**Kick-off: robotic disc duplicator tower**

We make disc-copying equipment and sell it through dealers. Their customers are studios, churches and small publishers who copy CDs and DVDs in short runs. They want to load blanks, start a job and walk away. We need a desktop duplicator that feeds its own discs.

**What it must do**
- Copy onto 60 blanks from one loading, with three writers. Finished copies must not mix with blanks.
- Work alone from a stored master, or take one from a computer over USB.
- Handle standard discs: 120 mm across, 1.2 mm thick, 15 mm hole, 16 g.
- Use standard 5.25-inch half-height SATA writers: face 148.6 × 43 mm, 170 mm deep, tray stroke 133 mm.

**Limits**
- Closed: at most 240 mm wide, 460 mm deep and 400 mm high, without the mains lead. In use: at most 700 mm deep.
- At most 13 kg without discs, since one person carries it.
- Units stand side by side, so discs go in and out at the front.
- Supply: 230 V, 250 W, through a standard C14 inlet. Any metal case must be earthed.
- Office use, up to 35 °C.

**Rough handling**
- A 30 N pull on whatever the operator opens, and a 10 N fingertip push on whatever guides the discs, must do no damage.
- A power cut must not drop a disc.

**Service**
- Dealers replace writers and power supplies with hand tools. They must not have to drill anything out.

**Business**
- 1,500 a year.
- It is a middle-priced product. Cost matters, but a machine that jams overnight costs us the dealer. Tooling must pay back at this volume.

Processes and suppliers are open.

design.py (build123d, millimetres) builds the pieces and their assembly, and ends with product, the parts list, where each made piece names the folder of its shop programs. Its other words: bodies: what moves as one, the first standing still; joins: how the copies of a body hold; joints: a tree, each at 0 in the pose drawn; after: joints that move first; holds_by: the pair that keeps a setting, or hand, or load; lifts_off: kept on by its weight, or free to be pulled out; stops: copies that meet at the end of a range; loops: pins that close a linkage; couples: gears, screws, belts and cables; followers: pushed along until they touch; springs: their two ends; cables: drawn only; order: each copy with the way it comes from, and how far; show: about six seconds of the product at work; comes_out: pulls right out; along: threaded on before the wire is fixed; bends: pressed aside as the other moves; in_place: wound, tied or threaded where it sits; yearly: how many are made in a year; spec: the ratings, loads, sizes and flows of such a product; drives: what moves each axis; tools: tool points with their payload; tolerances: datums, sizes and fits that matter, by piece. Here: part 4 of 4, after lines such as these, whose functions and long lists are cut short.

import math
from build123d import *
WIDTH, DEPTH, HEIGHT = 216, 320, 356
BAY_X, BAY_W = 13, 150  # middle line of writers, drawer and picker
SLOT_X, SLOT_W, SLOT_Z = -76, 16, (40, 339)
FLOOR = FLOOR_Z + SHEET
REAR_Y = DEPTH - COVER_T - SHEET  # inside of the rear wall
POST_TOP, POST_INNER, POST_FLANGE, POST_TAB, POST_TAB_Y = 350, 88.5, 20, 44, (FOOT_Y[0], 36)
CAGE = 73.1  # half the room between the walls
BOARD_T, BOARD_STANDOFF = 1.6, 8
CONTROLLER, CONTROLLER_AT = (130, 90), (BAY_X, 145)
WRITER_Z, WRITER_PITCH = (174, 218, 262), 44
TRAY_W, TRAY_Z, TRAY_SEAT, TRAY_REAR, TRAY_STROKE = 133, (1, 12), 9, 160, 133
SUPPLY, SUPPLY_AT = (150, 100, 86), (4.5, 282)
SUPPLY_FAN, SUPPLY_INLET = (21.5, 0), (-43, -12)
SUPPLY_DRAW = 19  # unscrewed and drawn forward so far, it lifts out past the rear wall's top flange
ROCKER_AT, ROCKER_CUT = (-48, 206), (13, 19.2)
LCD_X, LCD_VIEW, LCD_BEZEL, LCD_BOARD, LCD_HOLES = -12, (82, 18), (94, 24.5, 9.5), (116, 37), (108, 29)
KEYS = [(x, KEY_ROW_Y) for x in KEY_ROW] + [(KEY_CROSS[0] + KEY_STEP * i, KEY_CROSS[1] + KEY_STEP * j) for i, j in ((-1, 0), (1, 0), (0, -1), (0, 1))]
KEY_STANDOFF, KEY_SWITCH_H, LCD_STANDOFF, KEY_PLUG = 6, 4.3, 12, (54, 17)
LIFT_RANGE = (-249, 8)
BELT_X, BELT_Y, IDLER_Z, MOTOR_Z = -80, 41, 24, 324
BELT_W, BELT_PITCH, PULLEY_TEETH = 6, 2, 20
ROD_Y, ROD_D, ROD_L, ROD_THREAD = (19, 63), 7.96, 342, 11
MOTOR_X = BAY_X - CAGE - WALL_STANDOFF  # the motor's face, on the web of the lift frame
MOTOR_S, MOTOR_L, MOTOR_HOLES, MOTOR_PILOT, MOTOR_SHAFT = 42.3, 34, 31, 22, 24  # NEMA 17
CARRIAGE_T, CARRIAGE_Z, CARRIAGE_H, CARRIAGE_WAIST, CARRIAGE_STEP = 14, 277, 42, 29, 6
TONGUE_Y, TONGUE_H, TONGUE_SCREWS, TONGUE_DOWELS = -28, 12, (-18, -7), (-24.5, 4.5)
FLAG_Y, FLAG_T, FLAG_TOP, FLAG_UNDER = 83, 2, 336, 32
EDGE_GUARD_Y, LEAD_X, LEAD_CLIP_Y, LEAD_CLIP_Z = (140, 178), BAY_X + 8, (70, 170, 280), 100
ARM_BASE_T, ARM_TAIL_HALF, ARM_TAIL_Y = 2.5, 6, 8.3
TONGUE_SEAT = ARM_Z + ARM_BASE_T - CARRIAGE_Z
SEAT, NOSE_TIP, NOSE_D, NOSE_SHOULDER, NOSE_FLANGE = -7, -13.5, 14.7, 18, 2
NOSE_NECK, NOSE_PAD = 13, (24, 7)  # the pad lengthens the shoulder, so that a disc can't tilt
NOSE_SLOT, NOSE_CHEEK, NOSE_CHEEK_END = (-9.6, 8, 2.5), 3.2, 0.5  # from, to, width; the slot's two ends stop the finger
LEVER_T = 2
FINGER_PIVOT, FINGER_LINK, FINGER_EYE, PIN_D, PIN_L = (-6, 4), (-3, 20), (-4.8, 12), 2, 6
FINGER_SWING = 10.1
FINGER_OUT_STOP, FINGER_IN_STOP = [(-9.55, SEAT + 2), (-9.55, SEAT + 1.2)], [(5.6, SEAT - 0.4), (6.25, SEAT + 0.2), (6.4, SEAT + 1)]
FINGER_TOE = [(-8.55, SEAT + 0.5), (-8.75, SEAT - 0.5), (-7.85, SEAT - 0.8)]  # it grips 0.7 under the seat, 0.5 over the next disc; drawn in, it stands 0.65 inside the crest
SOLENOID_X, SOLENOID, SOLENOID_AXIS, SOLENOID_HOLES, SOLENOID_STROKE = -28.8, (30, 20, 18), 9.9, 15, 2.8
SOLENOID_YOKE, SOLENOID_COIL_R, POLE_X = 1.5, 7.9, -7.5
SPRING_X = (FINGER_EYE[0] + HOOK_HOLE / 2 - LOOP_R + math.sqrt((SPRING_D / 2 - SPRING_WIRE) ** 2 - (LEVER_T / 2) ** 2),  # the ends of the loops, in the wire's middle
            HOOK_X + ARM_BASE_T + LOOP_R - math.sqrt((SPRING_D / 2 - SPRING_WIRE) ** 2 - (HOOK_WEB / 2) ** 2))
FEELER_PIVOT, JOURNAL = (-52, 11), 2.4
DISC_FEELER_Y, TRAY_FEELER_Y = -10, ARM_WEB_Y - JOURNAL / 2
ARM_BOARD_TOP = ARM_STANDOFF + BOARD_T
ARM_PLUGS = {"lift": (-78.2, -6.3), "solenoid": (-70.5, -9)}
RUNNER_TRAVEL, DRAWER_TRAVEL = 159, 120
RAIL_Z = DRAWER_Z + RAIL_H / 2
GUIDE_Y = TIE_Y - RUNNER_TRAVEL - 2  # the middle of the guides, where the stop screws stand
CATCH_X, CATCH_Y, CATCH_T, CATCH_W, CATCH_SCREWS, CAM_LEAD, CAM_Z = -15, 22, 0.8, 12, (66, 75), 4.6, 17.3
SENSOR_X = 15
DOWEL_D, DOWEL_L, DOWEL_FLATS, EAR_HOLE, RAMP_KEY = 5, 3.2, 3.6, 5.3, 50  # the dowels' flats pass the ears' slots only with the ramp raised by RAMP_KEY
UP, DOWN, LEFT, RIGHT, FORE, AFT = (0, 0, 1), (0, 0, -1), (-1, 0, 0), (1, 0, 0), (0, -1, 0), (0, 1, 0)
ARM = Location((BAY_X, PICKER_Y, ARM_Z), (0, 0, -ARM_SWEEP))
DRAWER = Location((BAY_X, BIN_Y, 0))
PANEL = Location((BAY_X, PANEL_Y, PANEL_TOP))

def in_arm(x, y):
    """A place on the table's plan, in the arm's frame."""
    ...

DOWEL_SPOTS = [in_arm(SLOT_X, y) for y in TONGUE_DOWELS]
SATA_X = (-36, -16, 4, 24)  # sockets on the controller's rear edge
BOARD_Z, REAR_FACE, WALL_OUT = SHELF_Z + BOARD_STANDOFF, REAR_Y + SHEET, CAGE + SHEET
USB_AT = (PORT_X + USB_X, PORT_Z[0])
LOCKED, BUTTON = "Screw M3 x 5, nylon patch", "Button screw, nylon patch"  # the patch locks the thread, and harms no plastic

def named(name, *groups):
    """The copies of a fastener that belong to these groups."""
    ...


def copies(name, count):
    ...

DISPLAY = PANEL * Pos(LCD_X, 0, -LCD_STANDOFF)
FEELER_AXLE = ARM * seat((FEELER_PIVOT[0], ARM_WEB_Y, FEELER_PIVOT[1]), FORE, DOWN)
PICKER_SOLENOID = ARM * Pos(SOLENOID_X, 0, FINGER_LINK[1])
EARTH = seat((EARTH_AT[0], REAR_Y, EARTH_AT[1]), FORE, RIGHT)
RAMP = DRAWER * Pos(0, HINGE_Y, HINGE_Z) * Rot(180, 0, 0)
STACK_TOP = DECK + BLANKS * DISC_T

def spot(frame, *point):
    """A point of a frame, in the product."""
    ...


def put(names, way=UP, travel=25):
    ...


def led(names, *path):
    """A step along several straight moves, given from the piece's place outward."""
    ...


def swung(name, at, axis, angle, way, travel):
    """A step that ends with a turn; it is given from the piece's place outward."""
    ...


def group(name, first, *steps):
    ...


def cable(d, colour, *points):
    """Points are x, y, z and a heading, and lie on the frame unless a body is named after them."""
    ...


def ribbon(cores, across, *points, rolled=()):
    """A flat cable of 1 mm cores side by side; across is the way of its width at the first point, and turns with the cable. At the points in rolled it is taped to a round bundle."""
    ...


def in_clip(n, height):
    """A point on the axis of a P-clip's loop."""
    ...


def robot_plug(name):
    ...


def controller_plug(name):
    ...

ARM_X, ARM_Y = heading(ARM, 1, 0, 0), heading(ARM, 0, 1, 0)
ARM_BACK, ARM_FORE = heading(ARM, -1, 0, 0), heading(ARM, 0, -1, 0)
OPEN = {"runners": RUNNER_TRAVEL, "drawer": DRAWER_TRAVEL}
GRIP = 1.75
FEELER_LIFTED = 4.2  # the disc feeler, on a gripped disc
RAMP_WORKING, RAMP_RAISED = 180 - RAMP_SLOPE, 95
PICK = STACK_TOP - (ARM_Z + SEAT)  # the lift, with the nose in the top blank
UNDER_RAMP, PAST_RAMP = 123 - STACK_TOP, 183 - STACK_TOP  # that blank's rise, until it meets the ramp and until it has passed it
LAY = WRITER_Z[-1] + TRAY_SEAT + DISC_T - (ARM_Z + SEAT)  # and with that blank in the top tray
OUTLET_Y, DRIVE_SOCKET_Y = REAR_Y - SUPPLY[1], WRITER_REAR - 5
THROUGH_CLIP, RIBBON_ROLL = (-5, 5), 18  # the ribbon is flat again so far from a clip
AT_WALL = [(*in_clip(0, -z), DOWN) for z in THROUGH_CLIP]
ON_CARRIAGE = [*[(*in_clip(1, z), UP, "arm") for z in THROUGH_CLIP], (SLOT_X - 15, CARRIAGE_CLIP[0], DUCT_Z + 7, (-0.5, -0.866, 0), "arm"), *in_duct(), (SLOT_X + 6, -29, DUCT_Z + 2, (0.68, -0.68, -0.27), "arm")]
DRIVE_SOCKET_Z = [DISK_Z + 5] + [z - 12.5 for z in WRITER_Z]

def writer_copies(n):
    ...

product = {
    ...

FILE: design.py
    "joints": [
        {"name": "lift", "type": "slide", "on": "frame", "moves": "arm", "at": [SLOT_X, ROD_Y[0], CARRIAGE_Z], "axis": list(UP), "range": list(LIFT_RANGE)},
        {"name": "rotor", "type": "hinge", "on": "frame", "moves": "rotor", "at": [BELT_X, BELT_Y, MOTOR_Z], "axis": list(LEFT)},
        {"name": "idler", "type": "hinge", "on": "frame", "moves": "idler", "at": [BELT_X, BELT_Y, IDLER_Z], "axis": list(LEFT)},
        {"name": "release", "type": "slide", "on": "arm", "moves": "plunger", "at": spot(PICKER_SOLENOID), "axis": ARM_BACK, "range": [0, SOLENOID_STROKE]},
        {"name": "finger", "type": "hinge", "on": "arm", "moves": "finger", "at": spot(ARM, FINGER_PIVOT[0], 0, FINGER_PIVOT[1]), "axis": ARM_FORE, "range": [0, FINGER_SWING]},
        {"name": "disc feeler", "type": "hinge", "on": "arm", "moves": "disc feeler", "at": spot(ARM, FEELER_PIVOT[0], DISC_FEELER_Y, FEELER_PIVOT[1]), "axis": ARM_FORE, "range": [0, FEELER_LIFTED], "holds_by": "load"},
        {"name": "tray feeler", "type": "hinge", "on": "arm", "moves": "tray feeler", "at": spot(ARM, FEELER_PIVOT[0], TRAY_FEELER_Y, FEELER_PIVOT[1]), "axis": ARM_Y, "range": [0, 10]},
        *[{"name": f"tray {n}", "type": "slide", "on": "frame", "moves": f"tray {n}", "at": [BAY_X, TRAY_REAR / 2, z + TRAY_Z[0]], "axis": list(FORE), "range": [0, TRAY_STROKE], "after": {"lift": LIFT_RANGE[1]}}
          for n, z in enumerate(WRITER_Z, 1)],
        # Either stage may run out first; they are listed one after the other
        {"name": "runners", "type": "slide", "on": "frame", "moves": "runners", "at": [BAY_X, GUIDE_Y, RAIL_Z], "axis": list(FORE), "range": [0, RUNNER_TRAVEL]},
        {"name": "drawer", "type": "slide", "on": "runners", "moves": "drawer", "at": [BAY_X, GUIDE_Y, RAIL_Z], "axis": list(FORE), "range": [0, DRAWER_TRAVEL], "after": {"runners": RUNNER_TRAVEL},
         "holds_by": ["Catch spring-1", "Drawer-1"]},
        {"name": "ramp", "type": "hinge", "on": "drawer", "moves": "ramp", "at": spot(RAMP), "axis": list(LEFT), "range": [0, RAMP_WORKING], "after": OPEN, "holds_by": "hand"},
        # The disc is loose, and the picker carries it
        {"name": "disc", "type": "slide", "on": "drawer", "moves": "disc", "at": spot(DRAWER, 0, 0, STACK_TOP), "axis": list(UP), "range": [0, LIFT_RANGE[1] - PICK], "lifts_off": True, "comes_out": True, "holds_by": "load",
         "after": {**OPEN, "ramp": RAMP_RAISED, "lift": LIFT_RANGE[1], "release": SOLENOID_STROKE, "disc feeler": FEELER_LIFTED}},
    ],
    "stops": [
        {"joint": "release", "at": 0, "between": ["Finger-1", "Nose-1"]},
        {"joint": "release", "at": SOLENOID_STROKE, "between": ["Finger-1", "Nose-1"]},
        {"joint": "disc feeler", "at": 0, "between": ["Disc feeler-1", "Arm board-1"]},
        {"joint": "tray feeler", "at": 0, "between": ["Tray feeler-1", "Arm board-1"]},
        {"joint": "runners", "at": 0, "between": ["Runner-1", "Rear wall-1"]},
        {"joint": "runners", "at": RUNNER_TRAVEL, "between": ["Runner tie-1", "Stop screw-1"]},
        {"joint": "drawer", "at": 0, "between": ["Drawer-1", "Runner tie-1"]},
        {"joint": "drawer", "at": DRAWER_TRAVEL, "between": ["Drawer-1", "Runner-1"]},
        {"joint": "ramp", "at": 0, "between": ["Ramp-1", "Ramp bracket-1"]},
        {"joint": "ramp", "at": RAMP_WORKING, "between": ["Ramp-1", "Ramp bracket-1"]},
    ],
    "loops": [{"between": ["finger", "plunger"], "type": "slot", "at": spot(ARM, FINGER_LINK[0], 0, FINGER_LINK[1]), "axis": ARM_Y, "along": list(UP)}],
    "couples": [
        {"follows": "rotor", "drive": "lift", "ratio": -360 / (PULLEY_TEETH * BELT_PITCH), "between": ["Pulley-1", "Belt clamp-1"], "belt": "Belt-1"},  # the carriage rides on the belt's front run
        {"follows": "idler", "drive": "rotor", "between": ["Idler-1", "Pulley-1"], "belt": "Belt-1"},
    ],
    "followers": [{"joint": "tray feeler", "between": ["Tray feeler-1", "Writer tray-3"], "toward": -1}],  # it meets whichever tray is open
    "bends": [["Catch spring-1", "Drawer-1"]],
    "springs": [{"copy": "Finger spring-1", "from": ["finger", spot(ARM, SPRING_X[0], 0, FINGER_EYE[1])], "to": ["arm", spot(ARM, SPRING_X[1], 0, FINGER_EYE[1])]}],
    "drives": [
        {"joint": "lift", "by": ["Motor stator-1", "Motor shaft-1"], "rated": 12, "peak": 26, "speed": 200},
        {"joint": "release", "by": ["Solenoid coil-1", "Solenoid plunger-1"], "rated": 3, "peak": 8, "speed": 100},
        *[{"joint": f"tray {n}", "by": [f"Writer-{n}", f"Writer tray-{n}"], "rated": 2, "peak": 4, "speed": 135} for n in (1, 2, 3)],
    ],
    "tools": [{"on": "Nose-1", "at": spot(ARM, 0, 0, SEAT), "payload_kg": 0.016}],
    # Rails, all from the ATX supply (90 to 240 V, 250 W, fuse and fan inside); the rocker switches its PS_ON lead, and so stops every drive.
    #   5 V 6 A: three writers 1.6 A each, hard disk 0.6 A, controller with display and keys 0.6 A.
    #   12 V 7.7 A: three writers 1.4 A each, hard disk 1.5 A, robot board 2 A.
    # Robot board: two DRV8870 bridges for the lift motor (motor lead; their sense resistors limit it to 0.5 A a phase, so that the lift stalls at 26 N); a MOSFET for the solenoid (0.83 A, arm ribbon; on for 0.3 s at each pick and each drop);
    #   inputs for the home and drawer switches (their own leads) and for both light gates (arm ribbon); a serial lead to the controller.
    # The arm ribbon flexes only in the flat loop between its two P-clips. From the second it lies in the duct, whose front tie takes any pull off its plug.
    "cables": [
        *[cable(4, "black", (-55 + 7 * k, OUTLET_Y, 250, FORE), (-55 + 7 * k, OUTLET_Y - 18, 232, DOWN), (BAY_X + 7, DRIVE_SOCKET_Y + 12, z, FORE), (BAY_X + 7, DRIVE_SOCKET_Y, z, FORE))
          for k, z in enumerate(DRIVE_SOCKET_Z[:3])],
        cable(4, "black", (-30, OUTLET_Y, 258, FORE), (BAY_X + 7, DRIVE_SOCKET_Y, DRIVE_SOCKET_Z[3], FORE)),
        *[cable(2.2, "red", (CONTROLLER_AT[0] + x, CONTROLLER_AT[1] + 38, BOARD_Z + BOARD_T + 8, UP), (BAY_X + x, 195, 316, AFT), (BAY_X + x, 207, 304, DOWN), (BAY_X + 44 - 4 * k, 206 - 2 * k, z + 18, DOWN),
                (BAY_X + 32, DRIVE_SOCKET_Y + 8, z, FORE), (BAY_X + 32, DRIVE_SOCKET_Y, z, FORE)) for k, (x, z) in enumerate(zip(SATA_X[::-1], DRIVE_SOCKET_Z))],
        cable(3, "yellow", (-20, OUTLET_Y, 319, FORE), (20, 203, 326, RIGHT), (*controller_plug("power"), DOWN)),
        cable(3, "yellow", (-27, OUTLET_Y, 319, FORE), (10, 170, 325, FORE), (robot_plug("power")[0], 95, 322, FORE), (*robot_plug("power"), DOWN)),
        cable(2, "grey", (*controller_plug("robot"), UP), (robot_plug("link")[0], 90, 316, FORE), (*robot_plug("link"), DOWN)),
        cable(3, "grey", (*controller_plug("display"), UP), (*spot(DISPLAY, 11.5 - LCD_BOARD[0] / 2, 0, -BOARD_T - 2.5), UP)),
        *ribbon(10, RIGHT, (*controller_plug("keys"), UP), (*spot(PANEL, *KEY_PLUG, -KEY_STANDOFF - BOARD_T - 2.9), UP)),
        cable(3.5, "black", (USB_AT[0], REAR_FACE - 28, USB_AT[1], FORE), (-32, 228, USB_AT[1], FORE), (-41, 209, 242, UP), (-41, 209, 302, UP), (-41, 188, 322, FORE), (*controller_plug("usb"), DOWN)),
        *[cable(1.6, colour, (ROCKER_AT[0], REAR_FACE - 20, ROCKER_AT[1] + z, FORE), (ROCKER_AT[0], 226, 218 + z, FORE), (-55, 207 + z / 2, 250, UP), (-55, OUTLET_Y, 268 - z, AFT)) for colour, z in (("white", 0), ("black", 7))],
        cable(2, "#9ac23a", (SUPPLY_AT[0] - SUPPLY[0] / 2, REAR_Y - 25, SUPPLY_AT[1] + SUPPLY_INLET[1], LEFT), (*spot(EARTH, 0, 19, 2.2), DOWN)),
        cable(2.5, "black", (MOTOR_X + MOTOR_L, BELT_Y, MOTOR_Z, RIGHT), (*robot_plug("motor"), DOWN)),
        cable(2, "grey", (SLOT_X - 3.2, FLAG_Y + 4.5, POST_TOP - 8, LEFT), (SLOT_X - 13, 100, 342, AFT), (SLOT_X - 10, 135, 342, AFT), (BAY_X - CAGE, 148, 342, RIGHT), (robot_plug("home")[0], 110, 324, FORE), (*robot_plug("home"), DOWN)),
        cable(2, "grey", (BAY_X + SENSOR_X - 4.5, CATCH_Y + 3.2, FLOOR + 2.2, AFT), (LEAD_X, 60, FLOOR + 1.2, AFT), (LEAD_X, 290, FLOOR + 1.2, AFT), (LEAD_X, 309, FLOOR + 2.3, AFT), (LEAD_X, REAR_Y - 1.6, FLOOR + 10, UP),
              (LEAD_X, REAR_Y - 1.6, 125, UP), (70, 214, 225, UP), (70, 212, 312, UP), (64, 190, 332, FORE), (robot_plug("drawer")[0], 100, 326, FORE), (*robot_plug("drawer"), DOWN)),
        *ribbon(6, RIGHT, (*robot_plug("arm"), UP), (robot_plug("arm")[0], 95, 322, AFT), (-14, 150, 332, AFT), (-36, 168, 340, LEFT), (BAY_X - CAGE - 8, 168, 340, LEFT), (-92, 146, 340, FORE), (-92, 128, 318, DOWN),
                (*in_clip(0, RIBBON_ROLL), DOWN), *AT_WALL, (*in_clip(0, -RIBBON_ROLL), DOWN), (*in_clip(1, -RIBBON_ROLL), UP, "arm"), *ON_CARRIAGE,
                (*spot(ARM, *ARM_PLUGS["lift"], ARM_BOARD_TOP + 2.9), DOWN, "arm"), rolled=AT_WALL + ON_CARRIAGE),
        *[cable(1, colour, (*spot(ARM, ARM_PLUGS["solenoid"][0], ARM_PLUGS["solenoid"][1] + k, ARM_BOARD_TOP + 2.9), UP, "arm"), (*spot(ARM, -49, -11.8 - 1.5 * k, 21), ARM_X, "arm"), (*spot(ARM, -38 + 2 * k, -SOLENOID_COIL_R, FINGER_LINK[1]), ARM_Y, "arm"))
          for colour, k in (("red", -0.7), ("black", 0.7))],
    ],
    "order": [
        {"put": ["Base-1"]},
        put(named("Clinch nut M3", "rear feet")),
        put(named("Clinch nut M3", "floor"), DOWN),
        *[step for n in (1, 2) for step in (group(f"guide {n}", f"Runner guide-{n}", put(f"Clinch nut M4-{n}")), put(f"@guide {n}"))],
        put(named("Rivet", "guides"), DOWN),
        put(["Catch spring-1", "Optical switch-2"]),
        put(named(LOCKED, "catch") + named("Screw M3 x 6", "sensor")),
        group("left wall", "Left wall-1",
              put(named("Clinch nut M3", "left wall") + copies("Wide standoff", 2) + ["Standoff 22-1"], RIGHT), put("Edge guard-1"),
              put("Disk rail-1", RIGHT), put(named("Rivet", "left rail"), LEFT)),
        put("@left wall", UP, 40),
        put(named("Rivet", "left floor"), DOWN),
        group("right wall", "Right wall-1", put(named("Clinch nut M3", "right wall"), LEFT), put("Disk rail-2", LEFT), put(named("Rivet", "right rail"), RIGHT)),
        put("@right wall", UP, 40),
        put(named("Rivet", "right floor"), DOWN),
        group("shelf", "Shelf-1", put(copies("Standoff 8", 8), DOWN)),
        put("@shelf", FORE, 210),
        put(named("Rivet", "left shelf"), LEFT),
        put(named("Rivet", "right shelf"), RIGHT),
        group("rear wall", "Rear wall-1",
              put(named("Clinch nut M3", "rear wall"), FORE),
              put("Earth stud-1", AFT), put("Earth tag-1", FORE), put("Earth nut-1", FORE),
              put(["USB bracket-1", "Blank plate-1"], AFT), put(named("Rivet", "ports"), AFT),
              put("USB socket-1", FORE), put(named("Screw M3 x 6", "usb"), AFT),
              put(["Power switch-1", "Power switch rocker-1"], AFT)),
        put("@rear wall", AFT, 120),
        put(named("Rivet", "rear"), AFT),
        put(named("Rivet", "rear floor"), DOWN),
        put(copies("Lead clip", 3)),
        put("Lead clip-4", FORE),
        put("Hard disk-1", FORE, 180),
        put(named("Disk screw", "left"), LEFT, 40),
        put(named("Disk screw", "right"), RIGHT, 40),
        *[put(writer_copies(n), FORE, 180) for n in (1, 2, 3)],
        put(named("Screw M3 x 6", "left writers"), LEFT),
        put(named("Screw M3 x 6", "right writers"), RIGHT),
        put("Robot board-1", UP, 70),
        put(["Controller board-1", "Controller parts-1"], UP, 70),
        put(named("Screw M3 x 6", "boards"), UP, 70),
        group("carriage", "Carriage-1", put(["Bush-1", "Bush-2"], DOWN), put("Bush-3"), put(copies("Arm dowel", 2), DOWN)),
        group("idler", "Idler axle-1", put(["Idler-1", "Idler bearing-1"], LEFT), put("E-clip-1", DOWN, 7)),
        group("lift", "Lift frame-1",
              put(named("Clinch nut M3", "lift")),
              put("Optical switch-1", DOWN), put(named(BUTTON, "home"), DOWN),
              put(["Motor end caps-1", "Motor stator-1", "Motor shaft-1"], RIGHT, 40), put(named(LOCKED, "motor"), LEFT),
              put(["Pulley-1", "Pulley set screw-1"], LEFT),
              put("@carriage", LEFT, 50), put("Guide rod-1", UP, 345), put("Rod screw, nylon patch-1", DOWN),
              put("Buffer-1", LEFT, 50), put("Buffer-2", LEFT, 50), put("Guide rod-2", UP, 345), put("Rod screw, nylon patch-2", DOWN),
              # The endless belt goes over the flanges while the idler is held high; the idler is then drawn down with 22 N (the motor's shaft takes 28 N), and screwed fast
              put("@idler", LEFT), {"put": ["Belt-1"], "in_place": "wound"}, put(named(BUTTON, "idler"), RIGHT),
              put("Belt clamp-1", AFT, 1), put(named(LOCKED, "clamp"), LEFT),
              put("Ribbon duct-1", LEFT), put(named(BUTTON, "duct"))),
        put("@lift", UP, 350),
        put(named(LOCKED, "lift floor"), DOWN),
        put(named(LOCKED, "lift wall"), LEFT),
        *[step for n, hand in ((1, "left"), (2, "right")) for step in (
            group(f"{hand} post", f"Front post-{n}", put(named("Clinch nut M3", f"{hand} foot")), put(named("Clinch nut M3", f"{hand} head"), DOWN), put(named("Clinch nut M5", hand), AFT)),
            put(f"@{hand} post", FORE, 50))],
        put(copies("Foot", 4), DOWN),
        put(named("Screw M3 x 6", "feet", "post floor"), DOWN),
        put(named("Screw M3 x 6", "left post", "right post")),
        put(copies("P-clip", 2), LEFT),
        put(named(BUTTON, "wall clip") + ["Clip screw, nylon patch-1"], LEFT),
        group("key board", "Key board-1", *[put([f"Key switch-{n}", f"Key cap-{n}"]) for n in range(1, len(KEYS) + 1)]),
        group("panel", "Panel plate-1",
              put(copies("Standoff 6", 4) + copies("Standoff 12", 4)), put("Overlay film-1"), put("Overlay-1"), put("Panel rim-1"),
              put("@key board", DOWN), put(named("Screw M3 x 6", "key board"), DOWN),
              put(["Display board-1", "Display bezel-1", "Display screen-1"], DOWN), put(named("Screw M3 x 6", "display"), DOWN)),
        put("@panel", UP, 40),
        put(named("Screw M3 x 6", "left panel"), LEFT),
        put(named("Screw M3 x 6", "right panel"), RIGHT),
        put("Front plate-1", FORE, 40),
        put(copies("Plate screw", 6), FORE),
        group("runners", "Runner strap-1", put(copies("Runner", 2), AFT), put("Strap rivet-1", RIGHT), put("Strap rivet-2", LEFT)),
        group("drawer", "Drawer-1",
              put("@runners", FORE, 320),
              put("Ramp bracket-1"), put(named("Tapping screw", "bracket"), DOWN, 90),
              swung("Ramp-1", spot(RAMP), LEFT, RAMP_KEY, UP, 25),
              put("Drawer front-1", FORE), put("Handle-1", FORE), put(copies("Handle screw, nylon patch", 2), AFT),
              put("Runner tie-1", AFT, 40),
              put(named("Tie rivet", "left"), LEFT), put(named("Tie rivet", "right"), RIGHT),
              put("Stack of blanks-1", UP, 90), put("Disc-1", UP, 50)),
        put("@drawer", FORE, 330),
        put(copies("Stop screw", 2), DOWN),
        group("arm board", "Arm board-1", put(copies("Light gate", 2))),
        group("nose", "Nose-1", put("Finger-1"), put("Finger pin-1", ARM_Y)),
        group("arm", "Arm base-1",
              put(copies("Standoff 4", 2), DOWN), put("@arm board", UP, 30), put(named(LOCKED, "arm board")),
              put("Tray feeler-1", UP, 50), put("Feeler axle-1", ARM_FORE), put(named(BUTTON, "feelers"), ARM_Y),
              swung("Disc feeler-1", spot(FEELER_AXLE), ARM_FORE, 25, ARM_FORE, 15), put("E-clip-2"),
              put("@nose", DOWN, 30), put(named(LOCKED, "nose"), DOWN),
              put(["Solenoid frame-1", "Solenoid coil-1", "Solenoid plunger-1"]), put(copies("Solenoid screw, nylon patch", 2), ARM_Y),
              put("Finger pin-2", ARM_FORE), put("Finger spring-1", ARM_FORE)),
        led("@arm", (0, 0, -4), (0, -40, 0)),
        put(named(BUTTON, "tongue"), DOWN),
        {"put": copies("Cable tie", 2), "in_place": "tied"},
        put("Arm cover-1", UP, 45),
        put(named("Tapping screw", "arm cover"), DOWN),
        led(["Power supply-1", "Mains inlet-1"], (0, -SUPPLY_DRAW, 0), (0, 0, 130)),
        put(copies("Supply screw", 4), AFT),
        group("cover side", "Cover side-1", put("Cover hook-2", LEFT)),
        group("cover", "Cover-1", put("Cover hook-1", RIGHT), put("@cover side", RIGHT)),
        put("@cover", AFT, 330),
        put(named(BUTTON, "cover"), AFT),
    ],
    "show": [
        {"move": {**OPEN, "tray 1": TRAY_STROKE}, "seconds": 1},
        {"move": {"tray 1": 0, "tray 2": TRAY_STROKE}, "seconds": 1},
        {"move": {"tray 2": 0, "ramp": RAMP_WORKING}, "seconds": 1},
        {"move": {"lift": PICK + 15}, "seconds": 0.85},
        {"move": {"release": SOLENOID_STROKE}, "seconds": 0.05},
        {"move": {"lift": PICK + 3}, "seconds": 0.1},
        {"move": {"lift": PICK, "disc feeler": FEELER_LIFTED}, "seconds": 0.1},
        {"move": {"release": GRIP}, "seconds": 0.1},
        {"move": {"lift": PICK + UNDER_RAMP, "disc": UNDER_RAMP}, "seconds": 0.2},
        {"move": {"lift": PICK + PAST_RAMP, "disc": PAST_RAMP, "ramp": RAMP_RAISED}, "seconds": 0.8},  # slowly, while the disc lifts the ramp
        {"move": {"lift": LIFT_RANGE[1], "disc": LIFT_RANGE[1] - PICK, "ramp": RAMP_WORKING}, "seconds": 0.6},
        {"move": {"tray 3": TRAY_STROKE}, "seconds": 1},
        {"move": {"lift": LAY, "disc": LAY - PICK}, "seconds": 0.2},
        {"move": {"release": SOLENOID_STROKE}, "seconds": 0.1},
        {"move": {"lift": LAY + 3, "disc feeler": 0}, "seconds": 0.1},
        {"move": {"lift": LIFT_RANGE[1]}, "seconds": 0.2},
        {"move": {"release": 0}, "seconds": 0.05},
    ],
    "tolerances": {  # the dowels aim the arm; the nose and the finger alone set where the toe stands
        "Carriage": {"general": "ISO 2768-mK", "datums": [[0, 0, TONGUE_SEAT], [0, TONGUE_DOWELS[0], TONGUE_SEAT + 1]],
                     "features": [{"at": [0, y, TONGUE_SEAT + 1], "position": 0.03} for y in TONGUE_DOWELS]},
        "Arm base": {"datums": [[*in_arm(SLOT_X, 0), ARM_BASE_T], [*DOWEL_SPOTS[0], 1]], "features": [{"at": [*DOWEL_SPOTS[0], 1], "position": 0.07}]},
        "Nose": {"datums": [[0, -NOSE_SHOULDER / 2 + 1, SEAT], [-NOSE_NECK / 2 * 0.6, -NOSE_NECK / 2 * 0.8, SEAT - 0.2]],
                 "features": [{"at": [FINGER_PIVOT[0], NOSE_CHEEK - 1, FINGER_PIVOT[1]], "position": 0.1},
                              *[{"at": [x - math.copysign(0.04, x), 0, SEAT + 2.4], "place": 0.07} for x in NOSE_SLOT[:2]]]},
        "Finger": {"datums": [[FINGER_PIVOT[0], LEVER_T / 2, 0], [FINGER_PIVOT[0], 0, FINGER_PIVOT[1]]],
                   "features": [{"at": [(a[0] + b[0]) / 2, 0, (a[1] + b[1]) / 2], "place": 0.07} for a, b in (FINGER_OUT_STOP, FINGER_IN_STOP[1:], FINGER_TOE[:2], FINGER_TOE[1:])]},
    },
    "spec": {"size": [406, WIDTH, HEIGHT], "grams": 11300, "volts": 230, "watts": 250,
             "loads": [{"joint": "runners", "newtons": 30}, {"joint": "drawer", "newtons": 30}, {"joint": "ramp", "newtons": 10},  # a firm pull (the catch takes 11 N), and a fingertip
                       {"on": "Nose-1", "newtons": 26, "way": list(UP)}]},  # the lift's peak force
}
